Barbers need a chair that brings clients of any height to a comfortable working level, turns them to the mirror, and lays them back for shaving and washing. We want a reclining barber chair for small shops. It stands free on the floor, and there is no power or air supply under it.

The barber's hands are usually wet or holding a tool, so raising, lowering and locking the turn are done with a foot. Lowering should take one movement and be smooth. The back must stay at any angle. The legs should come up as the back goes down, without a second control. The client steps up on the footrest while the seat is at its lowest. The headrest must be adjustable and come off. The chair lives with water, hair, dye and disinfectant, and is used all day.

It sells in the middle of the market: cost matters, but it must look and feel solid. We are a salon furniture maker used to metalwork and upholstery. Tooling has to pay for itself at our volume, and assembly is by hand at benches.

| Target | Limit |
|---|---|
| Volume | 1,200 a year |
| Client | up to 180 kg; no tipping when sitting on the seat's front edge or stepping on the footrest |
| Seat top at its lowest | 650 mm or less |
| Lift | 130 mm or more |
| Full lift | 20 foot movements or fewer |
| Foot force, 150 kg client | 400 N or less |
| Turn | 360°, lockable |
| Back recline | 40° or more |
| Leg support swing at full recline | 25° or more |
| Push on the backrest | 600 N |
| Clear width between armrests | 440 mm or more |
| Headrest adjustment | 130 mm or more |
| Floor space, upright | 1,150 x 750 mm |
| Mass | 90 kg or less |

# The design

**What the client's weight does**

The hard case is 180 kg on the front edge of the seat: 1,770 N. I draw the seat with its front edge 313 mm from the swivel axis, so the column sees about 550 Nm in whatever direction the seat is turned. A round base 680 mm across stands on its steel rim at 310 mm, as the soft rubber outside that bears little. The load lies only 3 mm beyond the rim, and the chair's own weight easily holds it. The base is a 5 mm steel disc, pressed into a shallow dish with a flat well for the column, in a rubber floor ring.

**Raising 180 kg with a foot**

I expect about 45 kg of chair to rise with the client, so the lift must carry 225 kg, or 2.2 kN. A gas column strong enough for that would not go down under a 50 kg client, who with the chair weighs only 0.93 kN. A self-locking screw would hold any height, but it has to be wound down again through as many foot movements, with a reversing ratchet. Oil holds the height behind a ball valve and lets the chair sink under its own weight, so I choose a hydraulic foot pump.

The ram is 40 mm steel with its foot made as a 44 mm piston. That gives 1,520 mm² and 1.45 MPa at full load. The pedal turns a 72 mm crank through 28°, which pushes a plunger down 34.8 mm. The plunger's diameter is the real choice:

- 18 mm lifts the seat 5.8 mm a stroke, so even 130 mm takes 23 strokes.
- 32 mm needs about 460 N at the foot when lowering, over the limit.
- 25 mm lifts 11.2 mm a stroke, so the full 150 mm takes 14.

At 150 mm the piston's seal uncovers two small ports and further oil spills back to the reservoir, along with any air. The ram would meet the head only 5 mm higher, so without the ports the barber would soon tread against a solid stop.

At full lift a wear ring on the piston and a bush in the head's tall neck guide the ram, 112 mm apart between their middles. The 550 Nm becomes 4.9 kN on each: 7.4 MPa on the 15 mm ring and 4.1 MPa on the 30 mm bush. The ram's weakest loaded section is the 38 mm start of its taper, at 550,000 / 5,390 = 102 MPa, and even doubled for the notch at the socket's mouth that stays under the 305 MPa yield point of normalised C45.

**One pedal, three jobs**

Separate pedals for lifting, lowering and locking would crowd a pump 128 mm across. Instead, a second crank meets a spring-loaded release rod at 28°. The spring's 150 N is a step the foot can feel, and a normal stroke ends there. Trodden on to 31°, the rod crosses a 1.5 mm gap and opens the release ball by 2.1 mm. Its tip leaves only a narrow ring in the throat, which slows the descent.

Lifting the pedal above rest turns an eccentric cam against a bronze shoe, which clamps the ram against its bush and wear ring. The cam's slope is 2 / 15 = 0.13, so without help from friction in the shaft's bearings it stays locked only if friction at the shoe is higher than that. I estimate 4 kN of squeeze and 15 Nm of holding torque, still to be tested. The cam is turned on its shaft to meet the shoe and fixed with two set screws; wear is taken up by setting it again.

**Laying the client back**

A ratchet holds only in steps, and the brief wants any angle. A bought locking gas spring holds anywhere along its 110 mm stroke. It runs under the seat to a lug below the back's hinge and gives 46.7° of recline. A 600 N push 300 mm above the hinge is 180 Nm. The spring's lever about the hinge shrinks from 145 mm upright to 104 mm reclined, so the spring must hold 1.7 kN. A hand lever turns a shaft under the seat, and a finger on it opens the spring's valve.

For the legs, a separate support would need its own lock and lever. I make the armrests do the work instead. On each side the rail, back bracket, armrest and front bar form a four-bar linkage. As the back goes down it pulls the armrest rearward and swings the front bar 33°, carrying calf panel and foot plate. The back, knee and toe pivots are 12 mm shoulder screws in nylon bushes. Washers of different thickness match the frames' widths.

**Metal, plastic and padding**

The visible arms, rails, bars, calf panel and foot plate are A356 aluminium from gravity dies. Steel at the same thickness would weigh nearly three times as much, and high-pressure dies are hard to pay back at 1,200 a year. The dies ask for one main pull, draft, even walls and pivots drilled afterwards. The hidden seat frame is laser-cut S355 plate and rectangular tube, welded and zinc plated, which needs little tooling. The drawings have all cut steel pieces deburred before welding, as raw edges would cut the hands that build and clean the chair. A 1:10 taper with one M10 screw joins the frame to the ram without play.

The valve block is turned from cast iron bar and the head is a sand casting. Ram and plunger are turned and hard chromed. The pump's shroud is moulded ABS, and the rear panel is cut from 2 mm ABS sheet. The warning plate on the foot plate is 1 mm aluminium, engraved, painted yellow and glued on. The pads are routed plywood, foam and leather cloth, screwed on from behind so that a worn one can be changed. The headrest's steel stem slides in an aluminium guide under a clamp knob, and pulls right out.

I buy the gas spring, seals, bushes, valve balls, knob and screws in catalogue sizes.

**Putting it together**

The pump is built first on its valve block and closed by four long screws. It goes on the disc, the shroud slips over it, and then come shoe, cam, cranks, pedal and shaft. The welded frame sits on the ram's taper. Gas spring, release shaft and lever follow, then rails, back frame and leg rest. Seat pad, armrests, back pad, headrest and foot-plate pegs go on last.

**Check against the brief**

- **Seat height and lift:** met, 579 mm (limit 650) and 150 mm (130).
- **Foot movements:** met, 14 (20).
- **Foot force:** met on paper, to be tested. Lowering is the worst case: 620 N from the load, 190 N from the return spring and 220 N at the release rod, on a 68.5 mm crank arm. A foot pressing straight down has 211 mm of lever, so it needs 335 N, and about 345 N with friction, against 400 N.
- **Lowering:** one movement, met; smoothness to be tested.
- **Turn:** 360° met; the lock is to be tested, and the cam needs a smaller throw if it slips back.
- **Recline and leg swing:** met, 46.7° (40°) and 33° (25°).
- **Width between armrests:** met, 486 mm (440).
- **Headrest:** met, 150 mm (130).
- **Floor space and mass:** met, about 1,000 x 680 mm (1,150 x 750) and 76 kg (90).
- **180 kg on the seat's front edge:** no tipping, met. At a front corner, 354 mm out, the load lies 44 mm outside the steel rim, but it tips with only 78 Nm against the chair's 230 Nm. The ram then sees 116 MPa, or 232 MPa at the notch, still sound for C45; frame and disc are to be load tested.
- **Stepping on the footrest:** no tipping with the seat at its lowest and the back upright, met. Two pegs hang about 4.5 mm off the floor and catch the chair. They stand under the plate's front corners, 500 mm ahead of the swivel axis and 180 mm to each side. With pegs 104 mm further back and only 90 mm to each side, a client at a front corner would stand about 145 mm outside the line from peg to steel rim, where his 255 Nm beats the chair's 230 Nm, and the nose of the flip rest would take only about 120 kg. As they stand, the corner lies about 3 mm outside the line, which is 5 Nm, the ear beside the flip rest about 40 mm, which is 70 Nm, and the flip rest's nose tips with 1,770 x 0.146 = 258 Nm against 373 Nm from the chair's weight, taken at the swivel axis. The pegs do nothing when the seat is raised. A client stepping off there tips the chair with 1,770 x 0.210 = 372 Nm against 230 Nm, so a warning plate on the foot plate says that the seat comes right down and the back upright before anyone steps on or off, as reclining lifts the pegs too; whoever ignores it can still fall. That stays open: the buyer must be asked if a warning is enough, or the base must grow. The strength of foot plate, linkage and gas spring under a 180 kg step is to be tested.
- **600 N on the backrest:** to be tested. I doubt the thin ABS panel clamped between the back's board and its steel angles: it creeps, so the screws need steel spacers through it. The gas spring's locked rating must be checked against the 1.7 kN.
- **Volume:** the processes suit 1,200 a year. **Cost:** not costed; unit cost and the dies' payback must be worked out before release.
- **Water, hair, dye, disinfectant and all-day use:** not shown; finishes, covers, seals, pivots and the ram's notch need soak and endurance tests.

Some weak spots stay open. The gas spring's fork has only 0.3 mm of side play on its lug, which scatter in the welded frames can use up, so the lugs must be thinner. The armrest dies close on faces with only 1.5° of slope, which will wear and need replaceable inserts. The calf panel's link boss may hide a small casting void, so first castings must be cut open there. 
One more can hurt someone and must go. The foot plate folds up but has no catch, and needs one that keeps it from dropping on a foot. That need is missed. Folded, the plate stands just short of upright and almost 40 mm ahead of the calf panel, with only its pivots beside it. Where a catch can grip, how hard it must hold against a knock and how a hand frees it have still to be worked out.

**Open points**

The model below doesn't have these changes yet:

- Foot-plate catch: no release without it.
- Thinner gas spring lugs, and steel spacers in the rear panel.

design.py (build123d, millimetres) builds the pieces and their assembly, and ends with product, the parts list, where each made piece names the folder of its shop programs. Its other words: bodies: what moves as one, the first standing still; joins: how the copies of a body hold; joints: a tree, each at 0 in the pose drawn; stops: copies that meet at the end of a range; loops: pins that close a linkage; followers: pushed along until they touch; springs: their two ends; cables: drawn only; order: each copy with the way it comes from, and how far; show: about six seconds of the product at work; seat: steadied by a rider; carries: the load of its use; yearly: how many are made in a year; spec: the ratings, loads, sizes and flows of such a product. Part 1 of 3:

FILE: design.py
"""Hydraulic reclining barber chair. It faces -y; side views are (y, z); a corner is (u, v) or (u, v, radius)."""
from cmath import phase, rect
from functools import cache
from math import acos, atan2, cos, degrees, radians, sin, sqrt, tan

from build123d import *


X, Y, Z = Vector(1, 0, 0), Vector(0, 1, 0), Vector(0, 0, 1)
UP = (Align.CENTER, Align.CENTER, Align.MIN)
DRAFT, POINT = 2, tan(radians(31))  # draft of the castings; height of a drill's point per mm of radius
PITCH = {6: 1, 8: 1.25, 10: 1.5, 12: 1.75}

# Base
BASE_R, DISC_R, DISC_T, WELL = 340, 310, 5, 18
DISC = [(0, WELL), (70, WELL, 10), (104, 47, 20), (235, 36, 400), (DISC_R, 17, 11), (DISC_R, 3)]  # well in the middle
RING = [(300, 0), (BASE_R, 0, 1), (BASE_R, 8, 4), (DISC_R + 2, 14.6), (DISC_R - 0.2, 14.6), (DISC_R - 0.2, 3), (DISC_R - DISC_T, 3), (DISC_R - DISC_T, 8), (300, 8, 1)]
SHROUD_T, SHROUD_FOOT = 3, 39.3
SHROUD = [(65.5, 240), (70.5, 240, 4.5), (78, 160, 200), (100, 102, 50), (145, 85, 7), (147, 74, 3), (182, 68, 30), (199.5, 54, 12), (200, SHROUD_FOOT)]

# Pump: the ram's foot is its piston
LIFT, OVERRUN, RAM_D, PLUNGER_D, STEM_D = 150, 5, 40, 25, 14  # at full lift the foot uncovers two ports, which spill oil and air into the reservoir
PUMP_D, TANK_D, CYLINDER_D, BORE_D = 128, 123, 54, 44
BLOCK_H, BLOCK_FLOOR, GALLERY = 92, 23, 17
HEAD_Z, HEAD_H, NECK_H, NECK_D, SPIGOT, RECESS, HEAD_STOCK = 212, 26, 128, 56.5, 12, 12, 2.5
GUIDE_BUSH, WIPER, STEM_SEAL, WEAR_RING = (44, 30), (47, 4), (20, 3), (41, 15)  # seat and length; at full lift bush and wear ring guide the ram over 135 mm
CORD, GROOVE_W, GROOVE = 2.5, 3.15, 2  # O-rings are squeezed 20%
PLUNGER_AT, RELEASE_AT, FILL_AT, SPOT_FACE = (-35, 26), (35, 26), (19, 45), 2
TIES = MOUNTS = [(48, 0), (0, 48), (-48, 0), (0, -48)]  # four M8 screws from above, and four from below
BALL_D, THROAT, CHAMBER_D, CHAMBER, PLUG_D, PLUG, PLUG_SUNK = 8, 6, 9, 28, 10, 8, 2.5
BALL_Z = CHAMBER + (CHAMBER_D - THROAT) / 2 * POINT - sqrt(BALL_D**2 - THROAT**2) / 2
VALVE_SPRING = dict(outer=7, wire=0.6, active_coils=9, free_length=19, fitted_length=13)
INLET_SPRING = dict(outer=7, wire=0.45, active_coils=9, free_length=16, fitted_length=13.2)  # opens at 0.15 bar
RAM_Z, RAM_L, TAPER_L, TAPER_D = WELL + BLOCK_FLOOR, 374, 45, 38  # the seat's socket is a 1:10 taper
PISTON_SEAL, WEAR_RING_Z, PLUNGER_Z, COLLAR, RELEASE_GAP = 5.5, 10, 95, 6, 1.5
RETURN_SPRING = dict(outer=31, wire=2.8, active_coils=12, free_length=140, fitted_length=HEAD_Z - COLLAR - WELL - BLOCK_H)
RELEASE_SPRING = dict(outer=23, wire=2.8, active_coils=8, free_length=66, fitted_length=50)  # a stroke ends on it, and the foot must tread harder to lower the chair

# Pedal: pressed 28 degrees it lifts the seat 11 mm, pressed on through the release spring it lowers, lifted it brakes
SHAFT, SHAFT_D, SHAFT_HALF, PEDAL_HALF, PEDAL_D, HUB_D, HUB_L, HUB_SOCKET, PIN_D = (-45, 270), 20, 104, 90, 15, 30, 24, 4, 6
PEDAL = [(47, 7, 40), (269, -38, 35)]
PUMPING, LOWERING, BRAKING = 28, 31, 4
CRANK_L, CRANK_HUB, CRANK_NOSE, CRANK_T, CRANK_REST = 72, 17, 7, 10, 13
CAM_D, CAM_L, CAM_THROW, CAM_TOUCH, CAM_SCREWS, SHOE_D = 30, 25, 2, 3, (-6, 6), 22  # the cam is turned on the shaft until it meets the shoe at 3 degrees, and screwed tight from the front
BEARING_IN, BEARING_OUT, BEARING_TOP = 13, 25, 17

# Seat frame, under the cushion
SEAT_Z, TUBE_W, TUBE_H, TUBE_WALL, TUBE_HALF, TUBES_Y = 455, 50, 25, 2, 214, (-105, 60)
PLATE_T, CLEAT_T, SOCKET_D, SOCKET_SPIGOT, GUSSET_L, GUSSET_H = 8, 6, 56, 44, 55, 44
PLATE_Z, SOCKET_Z = SEAT_Z - TUBE_H - PLATE_T, RAM_Z + RAM_L - TAPER_L
RAIL_SCREWS, RAIL_SCREW_Z, SEAT_SCREW_X = (-150, -20, 104), 442, 170
APRON = [(0, -292, 1500), (213, -272, 20), (213, -236)]
APRON_H, APRON_T, APRON_SCREWS = 37, 6, [(-130, -248), (0, -248), (130, -248)]

# Four-bar linkage: shoulder screws in flanged bushes
HINGE, KNEE, ELBOW, WRIST, TOE = (178, 508), (-247, 445), (144, 663), (-216, 680), (-358, 112)
HINGE_D, PIVOT_D, BUSH_D, SHOULDER, EYE, GAP, ARM_PIN, ARM_PIN_END, ARM_LOCK_X = 12, 10, 12, 16, 14, 1.5, 50, 27.5, 21.5
SHOULDER_SCREWS = {10: (16, 7, 5, 13), 12: (18, 9, 6, 16)}  # ISO 7379: head, its height, key, length of thread
HINGE_THREAD = (10, 17.3, 19.6)  # size, and depth tapped and drilled
HINGE_WASHER, PIVOT_WASHER = (20, 10.5, 2), (16, 8.4, 1.6)  # 300 HV, under each shoulder; one 1 mm thinner or thicker matches the frames' widths within 3 mm
RAIL_IN, RAIL_OUT = 232, 243
LINKAGE_IN, ARM_X, KNUCKLE = RAIL_OUT + GAP + HINGE_WASHER[2], 274, 28
RAIL = [(172, 540, 17), (150, 508, 60), (114, 474, 50), (60, 473, 200), (-30, 490, 300), (-150, 508, 70), (-205, 470, 30), (-265, 460, 15), (-265, 427, 15),
        (-180, 424, 400), (-50, 421, 900), (60, 423, 500), (168, 438, 60), (208, 515, 17)]
RAIL_CREASE = [(-235, 420), (-150, 456), (185, 434)]  # under it the rail's face falls away by 1 in 9
BRACKET_PARTING, BLADE = 264, [(272, 681), (250, 782)]  # the top of the bracket thins upwards
BACK_BRACKET = [(172, 470, 22), (211, 502, 60), (243, 600, 300), (254, 700, 200), (247, 780, 4), (237, 780, 4), (229, 715, 200), (226, 678, 14), (180, 668, 60), (144, 678),
                (144, 648), (185, 640, 40), (212, 620, 16), (140, 502, 22)]
BAR = [(95 + 39 * k, *row) for k, row in enumerate([  # sections up the bar: z, outside x, inside x, front y, rear y
    (231, 205, -300, -276), (231, 204, -302, -274), (232, 202, -303, -272), (234, 198, -304, -269), (235, 194, -305, -266), (236, 189, -306, -264), (238, 185, -308, -261), (245, 188, -310, -255),
    (258, 204, -305, -245), (274, 226, -285, -233), (281, 244, -261, -220), (283, 252, -244, -209), (284, 255, -236, -204), (285, 258, -230, -200), (285, 261, -226, -199), (285, 262, -225, -201)])]
WEB, FLANGE = 11, 10
ARM_TILT, ARM_HALF, ARM_TOP, ARM_WALL, ARM_DECK, ARM_RECESS = 1.8, 30, 39, 6, 5, 10
ARM_RIM = [(-26, -4), (-20, -25, 12), (16, -27, 6), (41, -3, 6), (102, -10, 300), (170, -22, 300), (269, -29, 300), (386, -20)]
ARM_PAD_Y = 198

# Leg rest
CALF_FRONT, CALF_REAR, CALF_SEAT, CALF_DECK = -305, -279, -285, 7
CALF = [(0, 243, 1500), (191, 259, 5), (177.5, 350, 170), (202, 415, 5), (0, 410, 3000)]
CALF_SCREWS, CALF_PAD_Z, CALF_RECESS = [(204, 285), (204, 362)], 327, 2
FOOT_TILT, FOOT_HALF, FOOT_TOP, FOOT_RIM, FOOT_DECK, CHEVRON, FOOT_FOLD = 6, 200, 16, -22, 6, 3.5, 83.2
FOOT_FRONT, FOOT_EARS, FLIP_HALF, FLIP_Y, FLIP_OPEN, FLIP_OVER = -165, -228, 174, -206, 24, 117.5
FOOT_SLOTS = [[(27, 26), (44, -76), (69, -140)], [(72, 15), (87, -82), (112, -140)], [(121, 6), (136, -78), (160, -140)]]
PEG_X, PEG_Y, PEG_D, PEG_SEAT, PEG_L, PEG_SPIGOT, PEG_THREAD, TIP_L, TIP_FLOOR = 180, -130, 22, FOOT_RIM, 73, 14, 12, 26, 6  # under the front corners, where they catch a client who steps on the edge
WARNING, WARNING_T = (-100, 100, 35, 61, 3), 1  # behind the tread lines: "Seat right down and back upright before you step on or off"
FLIP_TOP, FLIP_RIM, FLIP_NOSE, FLIP_TAIL, HEEL_PAD_Y = 14, -10, -88, 50, -35

# Recline lock
SPRING_X, SPRING_FRONT, SPRING_REAR, SPRING_STROKE = -68, (-240, 396), (186, 362), 110
CLEVIS_L, CLEVIS_SLOT = 40, 20  # DIN 71752, 10 x 20
LUG_T, LINK_T, LINK_W, LINK_SPARE, LINK_REAR, LINK_FRONT = 10, 8, 20, 3, (192, 322), (-262, 299)  # the slotted link only holds the empty chair up while its gas spring is out
LINK_SPACER, SLOT_SHOULDER = (20, 10.5, 5), 25  # as the back reclines the link rises beside finger and spring lug, and the spacer keeps it clear of them
LEVER, LEVER_X, LEVER_T, LEVER_HUB, LEVER_PULL, LEVER_SHAFT_D = (-85, 354), -283, 14, 38, 7, 12.7
LEVER_SIDE = [(-14, -12), (22, -6, 40), (62, 40, 120), (76, 118, 30), (58, 152, 150), (26, 186, 6), (8, 182, 6), (46, 88, 80), (42, 44, 50), (10, 15)]
LEVER_SCREWS, HANGERS_X, SLEEVE_D, SLEEVE_BORE = (-277, -259), (-211, -183), 17.2, 13.2
FINGER_T, FINGER_L, FINGER_TOE, FINGER_SOLE = 10, 180, 7, -12  # the finger lifts the tail of the gas spring's release lever, straight under the pivot; its toe travels in a notch of the lug
RELEASE_PIVOT, RELEASE_TAIL, PIN_TIP, PIN_PUSH = (6, 28), (31, 4), 34, 4  # below and along the gas spring

# Back: (x, up the back, out of the back)
BACK_LEAN = 8.5
BACK = Plane((0, 247, 545), x_dir=X, z_dir=-Y.rotate(Axis.X, -BACK_LEAN))
PANEL_T, ANGLE_T, ANGLE_Y, ANGLE_L, ANGLE_FOOT, ANGLE_LEG, BACK_TUBE_Y = 2, 6, 125, 150, 80, 48, 100
INSERT_T, INSERT_SUNK = 5, 3
ANGLE_SCREWS, BRACKET_SCREWS = [(x, y) for y in (65, 185) for x in (177, 205)], [(72, 28), (140, 28)]
GUIDE_Y, GUIDE_L, GUIDE_REAR, GUIDE_SCREWS = 300, 120, -28, [(x, y) for y in (255, 345) for x in (-30, 30)]
STEM_W, STEM_T, STEM_FACE, STEM_TOP, HEADREST_Y, HEADREST_TRAVEL = 25, 10, -6, 462, 430, 150

# Upholstery: plywood, foam and a cover that is pulled into a rebate behind the board
COVER, PILOT = 1, {3.5: 2.5, 4.8: 3.4, 5: 3.5, 6.3: 4.4}
PADS = {  # half the plan; (y, height) along the middle; its fall to the sides; radii of the upper and lower edge; board; wrap; screws; seams (points, width, depth)
    "seat": dict(plan=[(0, -328, 1100), (227, -290, 50), (230, 168, 34)], crown=[(-340, 92), (-265, 115), (-170, 124), (-60, 113), (50, 92), (180, 72)], fall=10, roll=28, tuck=13, board=18, wrap=22,
                 screws=[(x, y, 6.3) for y in TUBES_Y for x in (-SEAT_SCREW_X, SEAT_SCREW_X)] + [(x, y, 4.8) for x, y in APRON_SCREWS],
                 seams=[([(125, 172), (125, 60), (125, -60), (132, -190), (165, -310)], 12, 2.5)]),
    "back": dict(plan=[(228, -18, 45), (230, 90, 600), (210, 260, 900), (210, 448, 55), (87, 468, 22), (87, 375, 30)], roll=18, fall=0, board=18, wrap=16,
                 crown=[(-26, 52), (25, 94), (85, 112), (145, 111), (205, 101), (270, 90), (340, 79), (410, 71), (480, 58)],
                 screws=[(s * x, y, 6.3) for s in (-1, 1) for x, y in ANGLE_SCREWS] + [(x, y, 4.8) for x, y in GUIDE_SCREWS],
                 seams=[([(128, -22), (123, 40), (121, 110), (121, 190), (125, 270), (155, 342), (186, 392), (222, 420)], 26, 7),
                        ([(0, -22), (0, 40), (0, 110), (0, 190), (0, 272)], 27, 5), ([(61, -22), (61, 40), (61, 110), (61, 190), (61, 272)], 27, 5),
                        ([(-125, 272), (0, 272), (125, 272)], 18, 6)]),
    "headrest": dict(plan=[(82, -50, 27), (82, 53, 18)], crown=[(-60, 72), (-10, 82), (25, 78), (60, 56)], fall=3, roll=14, board=15, wrap=14, screws=[(0, -22, 4.8), (0, 18, 4.8)]),
    "arm pad": dict(plan=[(18, -158, 16), (18, 158, 16)], crown=[(-170, 19), (0, 22), (170, 19)], fall=1, roll=5.5, board=12, wrap=8, screws=[(0, -100, 3.5), (0, 90, 3.5)]),
    "calf pad": dict(plan=[(0, -43, 1200), (121, -34, 14), (143, 33, 14), (0, 44, 1200)], crown=[(-50, 21), (0, 27), (50, 21)], fall=2, roll=7, board=12, wrap=12, screws=[(-80, 0, 3.5), (80, 0, 3.5)]),
    "heel pad": dict(plan=[(168, -48, 26), (168, 48, 26)], crown=[(-55, 17), (0, 24), (55, 17)], fall=1, roll=5, board=12, wrap=12, screws=[(-100, 0, 5), (100, 0, 5)]),
}

ARM = Location((0, *WRIST), (-ARM_TILT, 0, 0))
FOOT = Location((0, *TOE), (-FOOT_TILT, 0, 0))
FLIP = FOOT * Location((0, FLIP_Y, 0), (-FLIP_OPEN, 0, 0))


def swung(point, about, angle):
    """A point of the side view, turned the way the back reclines."""
    return complex(*about) + (complex(*point) - complex(*about)) * rect(1, -radians(angle))


def leg_swing(recline):
    reach, arm, bar = swung(ELBOW, HINGE, recline) - complex(*KNEE), complex(*ELBOW) - complex(*WRIST), complex(*WRIST) - complex(*KNEE)
    return degrees(phase(bar) - phase(reach) - acos((abs(reach)**2 + abs(bar)**2 - abs(arm)**2) / (2 * abs(reach) * abs(bar))))


def nose_height(pressed):
    """Where the cranks meet the plunger and the release rod."""
    return SHAFT[1] + CRANK_L * sin(radians(CRANK_REST - pressed)) - CRANK_NOSE


PLUNGER_TOP, RELEASE_TOP = nose_height(0), nose_height(PUMPING)
STROKE, RELEASE = PLUNGER_TOP - nose_height(LOWERING), RELEASE_TOP - nose_height(LOWERING)
RISE = (PLUNGER_TOP - RELEASE_TOP) * (PLUNGER_D / BORE_D)**2
RELEASE_Z = WELL + BALL_Z + BALL_D / 2 + RELEASE_GAP
SPRING, LINK = complex(*SPRING_REAR) - complex(*SPRING_FRONT), complex(*LINK_REAR) - complex(*LINK_FRONT)
FRONT_ARM, REAR_ARM = (complex(*end) - complex(*HINGE) for end in (SPRING_FRONT, SPRING_REAR))
RECLINE = degrees(phase(REAR_ARM / FRONT_ARM) - acos((abs(FRONT_ARM)**2 + abs(REAR_ARM)**2 - (abs(SPRING) - SPRING_STROKE)**2) / (2 * abs(FRONT_ARM * REAR_ARM))))
LINK_SLOT = abs(LINK) - abs(swung(LINK_FRONT, KNEE, leg_swing(RECLINE)) - swung(LINK_REAR, HINGE, RECLINE))
SPRING_WAY = Vector(0, SPRING.real, SPRING.imag).normalized()


# Sketches and features that several pieces share

def path(corners, close=False):
    with BuildLine() as line:
        FilletPolyline([c[:2] for c in corners], radius=[c[2] if c[2:] else 0 for c in (corners if close else corners[1:-1])], close=close)
    return line.wire()


def outline(corners):
    face = Face(path(corners, close=True))
    return face if face.normal_at().Z > 0 else -face


def whole(half):
    return half + [(-c[0], *c[1:]) for c in reversed(half) if c[0]]


def inset(face, amount):
    face = Face(face.outer_wire().offset_2d(-amount)) if amount else face
    return face if face.normal_at().Z > 0 else -face


def disc(r, at=(0, 0)):
    return Pos(at) * Face(Wire.make_circle(r))


def block(u0, u1, v0, v1, r=0):
    return outline([(u0, v0, r), (u1, v0, r), (u1, v1, r), (u0, v1, r)])


def drafted(face, plane, height, edge=0, draft=DRAFT):
    """The face drawn out from a plane, narrowing by the draft, with its far edge rounded."""
    with BuildPart() as body:
        extrude(face, abs(height), taper=draft)
        if edge:
            fillet(max(body.faces(), key=lambda f: abs(f.center().Z)).edges(), edge)
    return plane * (body.part if body.part.center().Z * height > 0 else body.part.mirror(Plane.XY))


def spun(section):
    with BuildPart() as body:
        revolve(Plane.XZ * section, Axis.Z)
    return body.part


def wall(corners, thickness):
    return Face(path(corners).offset_2d(thickness, side=Side.RIGHT, closed=True))


def steps(*lengths, start=0, edge=0.5, lead=0):
    """(diameter, z) along a turned face from its (diameter, end) lengths, with the outside corners chamfered. A negative edge is for bores; a lead draws it out for a seal."""
    points, lead = [], lead or abs(edge)
    for k, (d, end) in enumerate(lengths):
        before, after = (i not in range(len(lengths)) or (d - lengths[i][0]) * edge > 0 for i in (k - 1, k + 1))
        points += [(d - 2 * edge, start), (d, start + lead)] if before else [(d, start)]
        points += [(d, end - lead), (d - 2 * edge, end)] if after else [(d, end)]
        start = end
    return points


def turned(outside, inside=(), grooves=(), seal_grooves=()):
    """Grooves are (bottom diameter, middle z), outside and in the bore."""
    with BuildPart() as body:
        for profile, mode in ((outside, Mode.ADD), (inside, Mode.SUBTRACT))[:1 + bool(inside)]:
            with BuildSketch(Plane.XZ):
                Polygon((0, profile[0][1]), *[(d / 2, z) for d, z in profile], (0, profile[-1][1]), align=None)
            revolve(axis=Axis.Z, mode=mode)
        for r, z in [(d / 2 + 2, z) for d, z in grooves] + [(d / 2 - 2, z) for d, z in seal_grooves]:
            with BuildSketch(Plane.XZ), Locations((r, z)):
                Rectangle(4, GROOVE_W)
            revolve(axis=Axis.Z, mode=Mode.SUBTRACT)
    return body.part


def hole(at, along, d, depth, **more):
    return dict(at=tuple(at), along=tuple(along), d=d, depth=depth, **more)


def tapped(at, along, size, thread, depth=None, pitch=None):
    pitch = pitch or PITCH[size]
    return hole(at, along, round(size - pitch + 0.01, 1), depth or thread + 2 * pitch, tap=size, tap_depth=thread, pitch=pitch)


def reamed(at, along, d, depth, **more):
    return hole(at, along, round(d - (0.3 if d < 13 else 0.5), 1), depth, ream=d, **more)


def drill(holes):
    cutters = []
    for h in holes:
        r, depth, tap, sink = h.get("ream", h["d"]) / 2, h["depth"], h.get("tap", 0) / 2, h.get("countersink", 0) / 2
        mouth = [(tap, 0), (tap, h["tap_depth"]), (r, h["tap_depth"])] if tap else [(sink, 0), (r, sink - r)] if sink else [(r, 0)]
        section = [(0, -1), (mouth[0][0], -1), *mouth[not sink:], (r, depth), *[(h["d"] / 2, depth)] * ("ream" in h), (0, depth + h["d"] / 2 * POINT)]
        cutters.append(Plane(h["at"], z_dir=h["along"]) * Solid.revolve(Plane.XZ * Face(Wire.make_polygon(section)), 360, Axis.Z))
    if cutters:
        add(cutters, mode=Mode.SUBTRACT)


def drilled(blank, holes):
    with BuildPart() as piece:
        add(blank)
        drill(holes)
    return piece.part


def flat(face, thickness, holes=()):
    with BuildPart() as piece:
        extrude(face, thickness, dir=Z)
        drill(holes)
    return piece.part


def tube(outer, inner, length):
    with BuildPart() as piece:
        Cylinder(outer / 2, length, align=UP)
        Hole(inner / 2)
    return piece.part


def mirrored(piece):
    return piece.mirror(Plane.YZ).fix()


def valve(x, y, throat):
    """A ball's chamber, closed from below by a sunk M10 x 1 plug, and the throat, whose edge is coined to a seat by a tap on the ball."""
    return [hole((x, y, 0), Z, PLUG_D + 2, PLUG_SUNK + 1.5), tapped((x, y, 0), Z, PLUG_D, PLUG_SUNK + PLUG + 2, CHAMBER, pitch=1), hole((x, y, 0), Z, THROAT, throat)]


# Base

DISC_HOLES = [hole((x, y, WELL), -Z, 9, DISC_T + 2) for x, y in MOUNTS]


def make_base_disc():
    return drilled(spun(wall(DISC, DISC_T)), DISC_HOLES)


def make_floor_ring():
    return spun(outline(RING))


def make_shroud():
    return spun(wall(SHROUD, SHROUD_T))


# Pump

BLOCK = dict(outside=steps((PUMP_D, BLOCK_H - SPIGOT), (TANK_D - 0.3, BLOCK_H), edge=1), inside=[(CYLINDER_D, BLOCK_FLOOR), (CYLINDER_D, BLOCK_H - 3), (CYLINDER_D + 2, BLOCK_H)],
             grooves=[(TANK_D - 2 * GROOVE, BLOCK_H - SPIGOT / 2)])
GALLERIES = [(Vector(*at).normalized() * PUMP_D / 2 + Z * GALLERY, -Vector(*at).normalized()) for at in (PLUNGER_AT, RELEASE_AT)]
BLOCK_HOLES = [reamed((*PLUNGER_AT, BLOCK_H), -Z, PLUNGER_D, WELL + BLOCK_H - PLUNGER_Z + STROKE - 0.75, countersink=PLUNGER_D + 2), hole((*RELEASE_AT, BLOCK_H), -Z, 15, 54),
               *valve(*PLUNGER_AT, 38), *valve(*RELEASE_AT, 38),
               *[h for at, way in GALLERIES for h in (tapped(at, way, PLUG_D, PLUG + 2, 12, pitch=1), hole(at, way, 6, PUMP_D / 2 - 12), hole(Z * BLOCK_FLOOR - way * 16, -Z, 5, BLOCK_FLOOR - GALLERY))],
               *[tapped((*at, BLOCK_H), -Z, 8, 25) for at in TIES], *[tapped((*at, 0), Z, 8, 16) for at in MOUNTS]]
CYLINDER_L, RESERVOIR_Z = HEAD_Z + RECESS - RAM_Z, WELL + BLOCK_H - SPIGOT

RESERVOIR_L = HEAD_Z + SPIGOT - RESERVOIR_Z - 0.5
RESERVOIR_END = [(TANK_D + 1.8, 0), (TANK_D, 2.5), (TANK_D, SPIGOT + 1), (TANK_D - 2, SPIGOT + 3)]  # a 20 degree lead for the O-ring
RESERVOIR = dict(outside=[(PUMP_D, 0), (PUMP_D, RESERVOIR_L)], inside=RESERVOIR_END + [(d, RESERVOIR_L - z) for d, z in reversed(RESERVOIR_END)])
CYLINDER = dict(outside=steps((CYLINDER_D - 0.1, CYLINDER_L), edge=1), inside=steps((BORE_D, CYLINDER_L), edge=-0.9, lead=2.5), grooves=[(CYLINDER_D - 2 * GROOVE, 6)])

CYLINDER_HOLES = [*[hole(way * CYLINDER_D / 2 + Z * (LIFT + PISTON_SEAL), -way, 1.5, 7) for way in (X, -X)],  # the overflow ports, whose edges are rounded when the bore is honed
                  hole((0, CYLINDER_D / 2, CYLINDER_L - RECESS - 3), -Y, 3, 7)]  # vents the room above the foot
BUSH_Z, BEARING_Z = NECK_H - WIPER[1] - GUIDE_BUSH[1], SHAFT[1] - HEAD_Z
HEAD = dict(outside=steps((TANK_D - 0.3, SPIGOT), (PUMP_D, NECK_H), edge=1), inside=steps((CYLINDER_D, RECESS), (RAM_D + 0.3, BUSH_Z), (GUIDE_BUSH[0], NECK_H - WIPER[1]), (WIPER[0], NECK_H), edge=-0.5),
            grooves=[(TANK_D - 2 * GROOVE, SPIGOT / 2)], seal_grooves=[(RAM_D + 2 * GROOVE, RECESS + 6)])
HEAD_SEATS = [*[(*at, HEAD_H - SPOT_FACE) for at in TIES], *[(*at, HEAD_H - STEM_SEAL[1]) for at in (PLUNGER_AT, RELEASE_AT)]]
HEAD_HOLES = [*[reamed((*at, 0), Z, STEM_D, HEAD_H + 3, countersink=STEM_D + 3) for at in (PLUNGER_AT, RELEASE_AT)], tapped((*FILL_AT, HEAD_H), -Z, PLUG_D, PLUG + 2, HEAD_H + 2, pitch=1),
              *[hole((*at, 0), Z, 8.5, HEAD_H + 2) for at in TIES], reamed((BEARING_OUT, SHAFT[0], BEARING_Z), -X, SHAFT_D, 2 * BEARING_OUT + 3), reamed((0, -NECK_D / 2, BEARING_Z), Y, SHOE_D, 15)]
RAM_FOOT = CYLINDER_L - LIFT - OVERRUN
RAM = dict(outside=[(14, 0), (14, 1)] + steps((BORE_D - 0.5, RAM_FOOT), (RAM_D - 0.08, RAM_L - TAPER_L - 4), start=1)[:-1] + [(TAPER_D + 0.2, RAM_L - TAPER_L - 2), (TAPER_D - TAPER_L / 10, RAM_L)],
           grooves=[(BORE_D - 2 * GROOVE, PISTON_SEAL)])  # it stands on a pad, so that the oil gets under it
RAM_HOLES = [tapped((0, 0, RAM_L), -Z, 10, 25)]
PLUNGER = dict(outside=[(PLUNGER_D - 3, 0)] + steps((PLUNGER_D - 0.05, HEAD_Z - COLLAR - PLUNGER_Z), (RETURN_SPRING["outer"], HEAD_Z - PLUNGER_Z), (STEM_D - 0.2, PLUNGER_TOP - PLUNGER_Z), start=1)[1:],
               grooves=[(PLUNGER_D - 2 * GROOVE, 6)])
PLUNGER_HOLES = [*valve(0, 0, 55), hole((PLUNGER_D / 2, 0, 54), -X, THROAT, PLUNGER_D + 2)]
RELEASE_SEAT = WELL + BLOCK_H + RELEASE_SPRING["fitted_length"]
RELEASE_ROD = dict(outside=steps((THROAT - 0.5, 11), (13, RELEASE_SEAT - RELEASE_Z), (RELEASE_SPRING["outer"], HEAD_Z - RELEASE_Z), (STEM_D - 0.2, RELEASE_TOP - RELEASE_Z)))  # its tip meters the oil in the throat


def make_valve_block():
    return drilled(turned(**BLOCK), BLOCK_HOLES)


def make_cylinder():
    return drilled(turned(**CYLINDER), CYLINDER_HOLES)


def make_reservoir():
    return turned(**RESERVOIR)


def head_casting():
    """Lid, the neck that guides the ram, and the pedal shaft's two bearings, with stock for turning."""
    with BuildPart() as casting:
        top, rim = Plane.XY.offset(HEAD_H), PUMP_D / 2 + HEAD_STOCK
        add(drafted(disc(rim + 2), Plane.XY.offset(-HEAD_STOCK), HEAD_H + HEAD_STOCK, draft=1))
        add(drafted(disc(NECK_D / 2), top, NECK_H - HEAD_H + HEAD_STOCK, draft=1))
        for s in (-1, 1):
            plan = outline([(s * BEARING_IN, 0), (s * BEARING_IN, 2 - rim, 3), (s * BEARING_OUT, 5.5 - rim, 3), (s * BEARING_OUT, 0)])
            add(drafted(plan, top, BEARING_Z + BEARING_TOP - HEAD_H, 1, 1))
        fillet([e for face in casting.faces().filter_by(top) for root in face.inner_wires() for e in root.edges()], 2)
    return casting.part


def make_pump_head():
    with BuildPart() as piece:
        add(head_casting())
        add(turned(**HEAD), mode=Mode.INTERSECT)
        with Locations(HEAD_SEATS):
            Cylinder(STEM_SEAL[0] / 2, 5, align=UP, mode=Mode.SUBTRACT)
        extrude(Plane.YZ * disc(SHAFT_D / 2, (SHAFT[0], BEARING_Z)), BEARING_OUT, both=True, mode=Mode.SUBTRACT)  # the pedal shaft's bore, through both bearings
        drill(HEAD_HOLES)
    return piece.part


def make_ram():
    with BuildPart() as piece:
        add(turned(**RAM))
        add(Pos(0, 0, WEAR_RING_Z) * tube(BORE_D, *WEAR_RING), mode=Mode.SUBTRACT)
        drill(RAM_HOLES)
    return piece.part


def make_plunger():
    return drilled(turned(**PLUNGER), PLUNGER_HOLES)


def make_release_rod():
    return turned(**RELEASE_ROD)


def make_return_spring(spring=RETURN_SPRING):
    return tube(spring["outer"], spring["outer"] - 2 * spring["wire"], spring["fitted_length"])


def make_release_spring():
    return make_return_spring(RELEASE_SPRING)


def make_valve_spring():
    return make_return_spring(VALVE_SPRING)


def make_inlet_spring():
    return make_return_spring(INLET_SPRING)


# Pedal and brake; shaft, cam, hubs and crank have their axis along z, and x to the rear

PEDAL_WAY, PIN_WAY, CAM_WAY = Vector(PEDAL[0][:2]).normalized(), Y.rotate(Axis.Z, CRANK_REST), -X.rotate(Axis.Z, 30)
CRANKS_X = PLUNGER_AT[0], RELEASE_AT[0]
PEDAL_SHAFT = dict(outside=steps((SHAFT_D - 0.08, SHAFT_HALF), start=-SHAFT_HALF, edge=1))
SHAFT_HOLES = [*[hole(Z * x + PIN_WAY * SHAFT_D / 2, -PIN_WAY, PIN_D, SHAFT_D + 2) for x in CRANKS_X], *[tapped(Z * s * PEDAL_HALF - PEDAL_WAY * SHAFT_D / 2, PEDAL_WAY, 8, SHAFT_D + 3) for s in (-1, 1)]]
CRANK_HOLES = [reamed((0, 0, CRANK_T), -Z, SHAFT_D, CRANK_T + 3), hole((0, CRANK_HUB, CRANK_T / 2), -Y, PIN_D, 2 * CRANK_HUB + 2)]
CAM_CENTRE = (-Y * CAM_THROW).rotate(Axis.Z, -CAM_TOUCH)
CAM_HOLES = [reamed((0, 0, CAM_L / 2), -Z, SHAFT_D, CAM_L + 3), *[tapped(Z * z + CAM_WAY * (CAM_D / 2 + 1), -CAM_WAY, 6, 9) for z in CAM_SCREWS]]
HUB_HOLES = [hole(PEDAL_WAY * HUB_D / 2, -PEDAL_WAY, PEDAL_D + 0.5, HUB_SOCKET - 0.25 * POINT)]
HUB_BORE = [reamed((0, 0, HUB_L / 2), -Z, SHAFT_D, HUB_L + 3), hole(-PEDAL_WAY * HUB_D / 2, PEDAL_WAY, 9, HUB_D / 2)]  # both after welding
SHOE_BACK = SHAFT[0] + CAM_D / 2
SHOE_T, SHOE_L = -SHOE_BACK - (RAM_D - 0.08) / 2, 13
BRAKE_SHOE = dict(outside=steps((SHOE_D - 0.1, SHOE_L)))
PEDAL_POINTS = [(s * PEDAL_HALF, *c[:2]) for s in (-1, 1) for c in [tuple(PEDAL_WAY * (HUB_D / 2 - HUB_SOCKET)), *PEDAL][::-s]]
PEDAL_BENDS = [c[2] for c in PEDAL + PEDAL[::-1]]


def make_pedal_shaft():
    return drilled(turned(**PEDAL_SHAFT), SHAFT_HOLES)


def crank_outline():
    with BuildSketch() as sketch:
        add([disc(CRANK_HUB), disc(CRANK_NOSE, (CRANK_L, 0)), outline([(0, 5 - CRANK_HUB), (CRANK_L, 2 - CRANK_NOSE), (CRANK_L, CRANK_NOSE - 0.5), (0, CRANK_HUB - 1)])])
    return sketch.face()


def make_crank():
    return flat(crank_outline(), CRANK_T, CRANK_HOLES)


def make_brake_cam():
    return drilled(Pos(CAM_CENTRE - Z * CAM_L / 2) * flat(disc(CAM_D / 2), CAM_L), CAM_HOLES)


def make_brake_shoe():
    """It slides in the head's neck, and the cam squeezes the ram between it and the guide bush."""
    with BuildPart() as piece:
        add(turned(**BRAKE_SHOE))
        extrude(Plane.XZ * disc(RAM_D / 2, (0, SHOE_T + RAM_D / 2)), SHOE_D, both=True, mode=Mode.SUBTRACT)
    return piece.part


def make_pedal_hub():
    return drilled(Pos(0, 0, -HUB_L / 2) * flat(disc(HUB_D / 2), HUB_L), HUB_HOLES + HUB_BORE)


def make_pedal():
    with BuildPart() as piece:
        with BuildLine() as line:
            FilletPolyline(PEDAL_POINTS, radius=PEDAL_BENDS)
        with BuildSketch(line.wire() ^ 0):
            Circle(PEDAL_D / 2)
        sweep()
    return piece.part


# Seat frame

SOCKET_L = PLATE_Z + PLATE_T - SOCKET_Z
SOCKET = dict(outside=steps((SOCKET_D, SOCKET_L - PLATE_T), (SOCKET_SPIGOT, SOCKET_L)), inside=[(TAPER_D, 0), (TAPER_D - 4.8, 48), (11, 48), (11, SOCKET_L)])
TUBE_HOLES = [hole((s * SEAT_SCREW_X, 0, up * TUBE_H / 2), -Z * up, d, TUBE_WALL + 1) for s in (-1, 1) for up, d in ((1, 6.8), (-1, 14))]  # the screw's head passes through the lower wall
SLEEVE_X, FINGER_X = LEVER_X - LEVER_T / 2 + LEVER_HUB + 0.5, SPRING_X - FINGER_T / 2
SLEEVE_L, LEVER_SHAFT_L = FINGER_X - 0.5 - SLEEVE_X, FINGER_X + FINGER_T - 2.5 - LEVER_X
NOTCH_TOP, NOTCH_FLOOR = (LEVER[1] - SPRING_FRONT[1] + z for z in (swung((-FINGER_L, FINGER_TOE), (0, 0), LEVER_PULL).imag, FINGER_SOLE))
FLATS = {  # laser-cut pieces, all deburred: outline and thickness
    "top plate": (block(-85, 85, SPRING_FRONT[0] - 15, 85, 15) - disc(SOCKET_SPIGOT / 2 + 0.2), PLATE_T),
    "cleat": (block(-166, 118, -12, 12, 3) - [disc(4.5, (y, 0)) for y in RAIL_SCREWS], CLEAT_T),
    "hanger": (outline([(-36, SEAT_Z - TUBE_H - LEVER[1]), (-11, -15, 12), (19, -15, 10), (-8, SEAT_Z - TUBE_H - LEVER[1])]) - disc(SLEEVE_D / 2 + 0.1), 5),
    "gusset": (outline([(8, 0), (GUSSET_L, 0), (GUSSET_L, -6), (8, -GUSSET_H), (0, -GUSSET_H), (0, -8)]), PLATE_T),
    "spring lug": (outline([(-13, PLATE_Z - SPRING_FRONT[1]), (-42, -4, 20), (-42, NOTCH_FLOOR - 12, 8), (-16, NOTCH_FLOOR - 12, 2), (-16, NOTCH_FLOOR), (-29, NOTCH_FLOOR, 2), (-29, NOTCH_TOP, 2),
                            (12, NOTCH_TOP, 11), (12, PLATE_Z - SPRING_FRONT[1])]) - disc(PIVOT_D / 2 + 0.15), LUG_T),
    "finger": (outline([(13, -22, 12), (13, 13, 11), (-6, 13, 20), (-50, 0, 60), (10 - FINGER_L, 0, 1), (10 - FINGER_L, FINGER_TOE), (-FINGER_L, FINGER_TOE), (-FINGER_L, FINGER_SOLE, 2),
                        (15 - FINGER_L, FINGER_SOLE, 10), (30 - FINGER_L, -24, 15)]) - disc(LEVER_SHAFT_D / 2 + 0.1), FINGER_T),
    "flat link": (block(-LINK_W / 2 - 2, abs(LINK) + LINK_SPARE + LINK_W / 2 + 2, -LINK_W / 2, LINK_W / 2, 9) - disc(PIVOT_D / 2 + 0.2)
                  - SlotCenterPoint((abs(LINK) - LINK_SLOT / 2, 0), (abs(LINK) + LINK_SPARE, 0), PIVOT_D + 0.4), LINK_T),
}


def make_socket():
    return turned(**SOCKET)


def make_top_plate():
    return flat(*FLATS["top plate"])


def make_gusset():
    return flat(*FLATS["gusset"])


def box_tube(half, holes=()):
    with BuildPart() as piece:
        with BuildSketch(Plane.YZ):
            RectangleRounded(TUBE_W, TUBE_H, 2 * TUBE_WALL)
            offset(amount=-TUBE_WALL, mode=Mode.SUBTRACT)
        extrude(amount=half, both=True)
        drill(holes)
    return piece.part


def make_cross_tube():
    return box_tube(TUBE_HALF, TUBE_HOLES)


def make_cleat():
    return flat(*FLATS["cleat"])


def make_hanger():
    return flat(*FLATS["hanger"])


def make_sleeve():
    return tube(SLEEVE_D, SLEEVE_BORE, SLEEVE_L)


def make_spring_lug():
    return flat(*FLATS["spring lug"])


RAIL_HOLES = [*[hole((RAIL_OUT, *at), -X, HINGE_D + 2, EYE + 2) for at in (HINGE, KNEE)], *[tapped((TUBE_HALF + CLEAT_T, y, RAIL_SCREW_Z), X, 8, 15) for y in RAIL_SCREWS]]


@cache
def rail_casting():
    with BuildPart() as casting:
        inside = Plane.YZ.offset(RAIL_IN)
        add(drafted(outline(RAIL), inside, RAIL_OUT - RAIL_IN, 4, 5))
        loft([Plane.XZ.offset(-y) * outline([(RAIL_OUT + 1, z + 9), (RAIL_OUT - 5, z - 45), (RAIL_OUT + 1, z - 45)]) for y, z in RAIL_CREASE], ruled=True, mode=Mode.SUBTRACT)
        add([drafted(disc(14, at), inside, RAIL_OUT - EYE - RAIL_IN) for at in (HINGE, KNEE)])
        add([drafted(disc(10, (y, RAIL_SCREW_Z)), inside, TUBE_HALF + CLEAT_T - RAIL_IN, draft=5) for y in RAIL_SCREWS])
        fillet([e for face in casting.faces().filter_by(inside) for root in face.inner_wires() for e in root.edges()], 1.5)
    return casting.part


def make_side_rail_left():
    return drilled(rail_casting(), RAIL_HOLES)


def make_side_rail_right():
    return mirrored(make_side_rail_left())


APRON_HOLES = [hole((*at, 0), -Z, 5.3, APRON_T + 2) for at in APRON_SCREWS]


def apron_casting():
    with BuildPart() as casting:
        add(drafted(outline(whole(APRON)), Plane.XY, -APRON_H, draft=9))
        room = inset(outline(whole(APRON[:-1] + [(APRON[-1][0], 0)])), 10)
        add(drafted(room, Plane.XY.offset(-APRON_H), APRON_H - APRON_T, 3, 1.5), mode=Mode.SUBTRACT)
    return casting.part


def make_apron():
    return drilled(apron_casting(), APRON_HOLES)


# Recline lever

LEVER_FLAT, LEVER_FLAT_L = LEVER_SHAFT_D / 2 - 1, 30
LEVER_HOLES = [hole((LEVER_HUB - LEVER_T / 2, 0, 0), -X, LEVER_SHAFT_D + 0.1, LEVER_HUB - LEVER_T / 2), *[tapped((x - LEVER_X, 0, -19), Z, 6, 15, 18) for x in LEVER_SCREWS]]


def lever_casting():
    with BuildPart() as casting:
        for height in (-LEVER_T / 2, LEVER_T / 2):
            add(drafted(outline(LEVER_SIDE), Plane.YZ, height, 4, 5))
        add(drafted(disc(19), Plane.YZ, LEVER_HUB - LEVER_T / 2, 5))
        add(drafted(disc(19), Plane.YZ, -9, 6))
    return casting.part


def make_recline_lever():
    return drilled(lever_casting(), LEVER_HOLES)


def make_release_shaft():
    with BuildPart() as piece:
        extrude(Plane.YZ * disc(LEVER_SHAFT_D / 2), LEVER_SHAFT_L)
        extrude(Plane.YZ * block(-10, 10, -10, -LEVER_FLAT), LEVER_FLAT_L, mode=Mode.SUBTRACT)
    return piece.part


def make_finger():
    return flat(*FLATS["finger"])


def make_flat_link():
    return flat(*FLATS["flat link"])


# Back

def on_back(y, z):
    return tuple(BACK.from_local_coords((0, y, z)))[1:]


ANGLE_Z, BACK_TUBE_HALF = -PANEL_T - ANGLE_T, LINKAGE_IN - 2 * ANGLE_T
BACK_BRACKET_HOLES = [tapped((LINKAGE_IN, *HINGE), X, *HINGE_THREAD), *[tapped((LINKAGE_IN, *on_back(*at)), X, 8, 15) for at in BRACKET_SCREWS], hole((ARM_X + KNUCKLE / 2, *ELBOW), -X, BUSH_D, KNUCKLE + 2)]
TUBE_AT = on_back(BACK_TUBE_Y, ANGLE_Z - TUBE_H / 2)
BACK_LUG = [(*on_back(BACK_TUBE_Y + 39, -PANEL_T - 1), 6), (*on_back(BACK_TUBE_Y - 39, -PANEL_T - 1), 60), (244, 480, 200), (208, 408, 60), (171, 371, 16), (171, 353, 12), (187, 341, 6), (177, 328, 10),
            (179, 307, 10), (208, 307, 10), (204, 356, 30), (286, 460, 150), (*on_back(BACK_TUBE_Y - 39, ANGLE_Z - TUBE_H - 18), 100), (*on_back(BACK_TUBE_Y + 39, ANGLE_Z - TUBE_H - 18), 20)]
TUBE_WINDOW = Location(TUBE_AT, -BACK_LEAN) * block(-TUBE_H / 2, TUBE_H / 2 + 0.8, -TUBE_W / 2, TUBE_W / 2 + 0.8, 2 * TUBE_WALL)  # the tube is welded all round
FLATS["back lug"] = (outline(BACK_LUG) - TUBE_WINDOW - [disc(PIVOT_D / 2 + 0.15, at) for at in (SPRING_REAR, LINK_REAR)], LUG_T)
INSERT_W, INSERT_H = (size / 2 - TUBE_WALL - 0.2 for size in (TUBE_W, TUBE_H))
FLATS["tube insert"] = (block(-INSERT_W, INSERT_W, -INSERT_H, INSERT_H, TUBE_WALL) - disc(3), INSERT_T)  # welded into the back tube's ends, it keeps them square under torque; the hole drains the plating bath

GUIDE = outline(whole([(40, -PANEL_T), (40, -PANEL_T - 5, 1), (17, -PANEL_T - 5, 2), (17, GUIDE_REAR, 3)])) - block(-STEM_W / 2 - 0.3, STEM_W / 2 + 0.3, STEM_FACE - STEM_T - 0.6, STEM_FACE)
GUIDE_HOLES = [tapped((0, GUIDE_Y, GUIDE_REAR), Z, 8, 14, 16), *[hole((*at, -PANEL_T - 5), Z, 5.3, 7) for at in GUIDE_SCREWS]]

STEM_HOLES = [hole((x, HEADREST_Y + y, STEM_FACE), -Z, 5.3, STEM_T + 2) for x, y, _ in PADS["headrest"]["screws"]]
STEM_FOOT = BACK_TUBE_Y + TUBE_W / 2  # lowered, the stem stands on the back tube
FLATS["rear panel"] = (inset(outline(whole(PADS["back"]["plan"])), 6) - [disc(d / 2 + 0.5, (x, y)) for x, y, d in PADS["back"]["screws"]], PANEL_T)


@cache
def back_bracket_casting():
    with BuildPart() as casting:
        parting = Plane.YZ.offset(BRACKET_PARTING)
        add(drafted(outline(BACK_BRACKET), parting, LINKAGE_IN - BRACKET_PARTING))
        add(drafted(disc(32, ELBOW), Plane.YZ.offset(LINKAGE_IN - 1), ARM_X - KNUCKLE / 2 - LINKAGE_IN + 1, draft=5), mode=Mode.SUBTRACT)
        add(drafted(outline(BACK_BRACKET), parting, 7, draft=25))
        extrude(Plane.XZ * outline([*BLADE, (280, BLADE[1][1])]), -300, dir=-Y, mode=Mode.SUBTRACT)
        add(drafted(outline([(146, 676), (180, 666, 60), (222, 670, 6), (214, 636, 8), (185, 643, 40), (146, 650)]), parting, 13, draft=20))
        add(drafted(disc(16, ELBOW), parting, ARM_X + KNUCKLE / 2 - BRACKET_PARTING, 2))
        add(drafted(disc(16, ELBOW), parting, ARM_X - KNUCKLE / 2 - BRACKET_PARTING))
    return casting.part


def make_back_bracket_left():
    return drilled(back_bracket_casting(), BACK_BRACKET_HOLES)


def make_back_bracket_right():
    return mirrored(make_back_bracket_left())


def make_back_angle(side=1):
    with BuildPart() as piece:
        section = wall([(LINKAGE_IN, ANGLE_Z + ANGLE_LEG), (LINKAGE_IN, ANGLE_Z, 2 * ANGLE_T), (LINKAGE_IN - ANGLE_FOOT, ANGLE_Z)], ANGLE_T)
        extrude(Plane.XZ.offset(-ANGLE_Y) * section, ANGLE_L / 2, both=True)
        drill([hole((*at, ANGLE_Z), Z, 6.8, ANGLE_T) for at in ANGLE_SCREWS] + [hole((LINKAGE_IN, *at), -X, 9, ANGLE_T) for at in BRACKET_SCREWS])
    return piece.part if side > 0 else mirrored(piece.part)


def make_back_angle_left():
    return make_back_angle()


def make_back_angle_right():
    return make_back_angle(-1)


def make_back_tube():
    return box_tube(BACK_TUBE_HALF)


def make_tube_insert():
    return flat(*FLATS["tube insert"])


def make_back_lug():
    return flat(*FLATS["back lug"])


def make_rear_panel():
    return flat(*FLATS["rear panel"])


def make_stem_guide():
    with BuildPart() as piece:
        extrude(Plane.XZ.offset(-GUIDE_Y) * GUIDE, GUIDE_L / 2, both=True)
        drill(GUIDE_HOLES)
    return piece.part


def make_stem():
    with BuildPart() as piece:
        extrude(Plane.XY.offset(STEM_FACE) * block(-STEM_W / 2, STEM_W / 2, STEM_FOOT, STEM_TOP), -STEM_T)
        drill(STEM_HOLES)
    return piece.part


# Armrest, about its front pivot; the pins slide in from the seat's side, and set screws lock them from below

ARM_ELBOW = (ARM.inverse() * Pos(0, *ELBOW)).position
ARM_HOLES = [*[h for at in (Vector(), ARM_ELBOW) for h in (reamed(at - X * ARM_PIN_END, X, PIVOT_D + 0.03, ARM_PIN + 0.5), tapped(at - (ARM_LOCK_X, 0, 27), Z, 6, 25, 27))],
             *[hole((x, ARM_PAD_Y + y, ARM_TOP - ARM_RECESS), -Z, 4, ARM_DECK + 2) for x, y, _ in PADS["arm pad"]["screws"]]]


@cache
def armrest_hollow():
    with BuildPart() as hollow:
        floor, roof, (nose, _), (tail, _) = Plane.XY.offset(-30), ARM_TOP - ARM_RECESS - ARM_DECK, ARM_RIM[0], ARM_RIM[-1]
        add(drafted(block(-KNUCKLE / 2 - 2, KNUCKLE / 2 + 2, nose - 12, tail + 12), floor, 70, draft=1.5))
        channel = [(nose - 9, -30), (nose - 9, -3), (nose + 5, -3, 2), (nose + 6, roof, 18), (tail - 14, roof, 6), (tail - 9, 14, 2), (tail + 9, 14), (tail + 9, -30)]
        extrude(Plane.YZ * outline(channel), 40, both=True, mode=Mode.INTERSECT)
        add(drafted(block(ARM_WALL - ARM_HALF, ARM_HALF - ARM_WALL, 40, ARM_ELBOW.Y - 40, 12), floor, 30 + roof, 2, 1.5))
    return hollow.part


@cache
def armrest_casting():
    with BuildPart() as casting:
        floor, (nose, _), (tail, _) = Plane.XY.offset(-30), ARM_RIM[0], ARM_RIM[-1]
        add(drafted(outline(whole([(ARM_HALF - 3, nose - 9), (ARM_HALF + 1, 70, 900), (ARM_HALF + 1, 275, 40), (ARM_HALF - 3, tail + 9)])), floor, 90, draft=1.5))
        side = ARM_RIM + [(tail - 3, 12, 40), (tail - 14, ARM_TOP, 20), (nose + 1, ARM_TOP, 28)]
        extrude(Plane.YZ * outline(side), 40, both=True, mode=Mode.INTERSECT)
        fillet([e for e in casting.edges() if e.center().Z > ARM_TOP - 0.1 and abs(e.center().X) > 20], 10)
        add(armrest_hollow(), mode=Mode.SUBTRACT)
        add(drafted(Pos(0, ARM_PAD_Y) * inset(pad_plan("arm pad"), -1), Plane.XY.offset(ARM_TOP + 1), -ARM_RECESS - 1, draft=3), mode=Mode.SUBTRACT)
    return casting.part


def make_armrest_left():
    return drilled(armrest_casting(), ARM_HOLES)


def make_armrest_right():
    return mirrored(make_armrest_left())


# Front bar: an angle section that is open to the seat's side and the rear

TOE_IN = FOOT_HALF + CHEVRON + GAP + HINGE_WASHER[2]
BAR_HOLES = [tapped((LINKAGE_IN, *KNEE), X, *HINGE_THREAD), tapped((TOE_IN, *TOE), X, *HINGE_THREAD), hole((ARM_X + KNUCKLE / 2, *WRIST), -X, BUSH_D, KNUCKLE + 2),
             *[tapped((x, CALF_SEAT, z), -Y, 6, 12) for x, z in CALF_SCREWS]]


def bar_section(z, outside, inside, front, rear):
    web, slope = outside - WEB, tan(radians(3))
    lean = (web - inside) * slope
    corners = [(web, front), (outside, front + 1.5, 5), (outside, rear - 1.5, 3), (web, rear), (web, front + FLANGE, 3), (inside, front + FLANGE - lean, 2), (inside, front + lean, 2)]
    return Pos(0, 0, z) * path(corners, close=True)


def bar_side(shift):
    """All that lies outside the parting, which runs along the inner face of the web."""
    with BuildPart() as side:
        loft([Pos(0, 0, z) * block(outside - WEB + shift, 400, -450, -100) for z, outside, *_ in BAR])
        for (z, outside, *_), reach in ((BAR[0], -60), (BAR[-1], 60)):
            extrude(Pos(0, 0, z) * block(outside - WEB + shift, 400, -450, -100), reach)
    return side.part


@cache
def bar_casting():
    top, foot = (Plane.YZ.offset(row[1] - WEB) for row in (BAR[-1], BAR[0]))
    with BuildPart() as bosses:
        add(drafted(disc(14, KNEE), Plane.YZ.offset(280), LINKAGE_IN - 280))
        add([drafted(block(CALF_FRONT, CALF_SEAT + 40 * tan(radians(DRAFT)), z - 9, z + 9, 3), Plane.YZ.offset(x + 40), -48) for x, z in CALF_SCREWS])
        add(bar_side(WEB / 2), mode=Mode.SUBTRACT)
    with BuildPart() as ends:
        add([drafted(disc(19, WRIST), top, ARM_X + s * KNUCKLE / 2 - top.origin.X, 3) for s in (-1, 1)])
        toe = block(TOE[0] - 19, BAR[0][4] + 3, TOE[1] - 19, TOE[1] + 17, 12)
        add([drafted(toe, foot, TOE_IN - foot.origin.X), drafted(toe, foot, WEB - 3, 2)])
        add(drafted(block(TOE[0] - 16, -298, TOE[1] - 15, TOE[1] + 14, 13), foot.offset(WEB - 4), 7, draft=40))
        add(FOOT * drafted(block(57, 80, FOOT_TOP - 0.5, FOOT_TOP + 17, 5), foot.offset(1), -40, 2, 1.5))  # the foot plate stops under this lug
    with BuildPart() as casting:
        add(Solid.make_loft([bar_section(*row) for row in BAR]))
        add([bosses.part, ends.part])
    return casting.part


@cache
def make_front_bar_left():
    return drilled(bar_casting(), BAR_HOLES)


def make_front_bar_right():
    return mirrored(make_front_bar_left())


# Calf panel, foot plate and flip rest

LUG_X = SPRING_X - LUG_T / 2
LINK_X = LUG_X + LUG_T + LINK_SPACER[2] + 1
CALF_RIB = LINK_X + LINK_T + 1
CALF_HOLES = [*[hole((s * x, CALF_REAR, z), -Y, 6.6, 8) for s in (-1, 1) for x, z in CALF_SCREWS], tapped((CALF_RIB, *LINK_FRONT), X, 8, 22),
              *[hole((x, CALF_FRONT + CALF_RECESS, CALF_PAD_Z + y), Y, 4, CALF_DECK + 2) for x, y, _ in PADS["calf pad"]["screws"]]]


@cache
def calf_casting():
    with BuildPart() as casting:
        rear, front, depth = Plane.XZ.offset(-CALF_REAR), Plane.XZ.offset(-CALF_FRONT), CALF_REAR - CALF_FRONT
        deck = CALF_DECK + CALF_RECESS
        for face, height, shift, mode in ((outline(whole(CALF)), depth, 0, Mode.ADD), (inset(outline(whole([(*c[:2], c[2] + 5) for c in CALF])), 7), depth - deck, 9, Mode.SUBTRACT)):
            brow = Plane.YZ * outline([(CALF_FRONT - 10 + shift, 380 - shift / 3), (CALF_FRONT + 28 + shift, 434 - shift / 3), (CALF_FRONT - 10, 434)])
            add(drafted(face, rear, height, 2) - Pos(-250, 0, 0) * Solid.extrude(brow, X * 500), mode=mode)
        add(drafted(Pos(0, CALF_PAD_Z) * inset(pad_plan("calf pad"), -1.5), front.offset(1), -CALF_RECESS - 1, draft=10), mode=Mode.SUBTRACT)
        for s in (-1, 1):
            add(drafted(outline([(s * 155, 378, 3), (s * 167, 274, 3), (s * 130, 291, 4)]), front.offset(-1), 4, draft=20))
            add(drafted(outline([(s * x, z, r) for x, z, r in ((186, 262, 3), (174, 350, 120), (189, 393, 3), (180, 393, 3), (165, 350, 120), (177, 262, 3))]), front.offset(-1), 4, draft=20))
            for root, (x, z) in zip((183, 180), CALF_SCREWS):
                land = Location((s * x, CALF_SEAT - 5, z), (0, 0, s * DRAFT)) * Box(60, 10, 40, mode=Mode.PRIVATE)
                add(drafted(block(*sorted((s * root, s * (x + 10))), z - 12, z + 12, 5), rear, CALF_REAR - CALF_SEAT + 1) - land)
        x, (y, z) = CALF_RIB, LINK_FRONT
        add(drafted(block(x - 0.6, x + 19, z - 13, z + 13, 4), front.offset(-4), CALF_FRONT + 4 - y - 13, 2, 1))
    return casting.part


def make_calf_panel():
    return drilled(calf_casting(), CALF_HOLES)


EAR_IN, RIM_IN = FLIP_HALF + GAP + PIVOT_WASHER[2], FOOT_HALF + CHEVRON - EYE + 1
FOOT_HOLLOW = block(-RIM_IN, RIM_IN, FOOT_FRONT + 8, 58, 8)
FOOT_HOLES = [h for s in (-1, 1) for h in (hole((s * (FOOT_HALF + CHEVRON), 0, 0), -X * s, HINGE_D + 2, EYE + 2), tapped((s * EAR_IN, FLIP_Y, 0), X * s, 8, 15), tapped((s * PEG_X, PEG_Y, PEG_SEAT), Z, PEG_THREAD, 20))]
FLIP_HOLES = [*[hole((s * FLIP_HALF, 0, 0), -X * s, BUSH_D, EYE + 2) for s in (-1, 1)],
              *[hole((x, HEEL_PAD_Y - y, FLIP_TOP), -Z, 5.5, FLIP_TOP - FLIP_RIM + 2, countersink=10) for x, y, _ in PADS["heel pad"]["screws"]]]
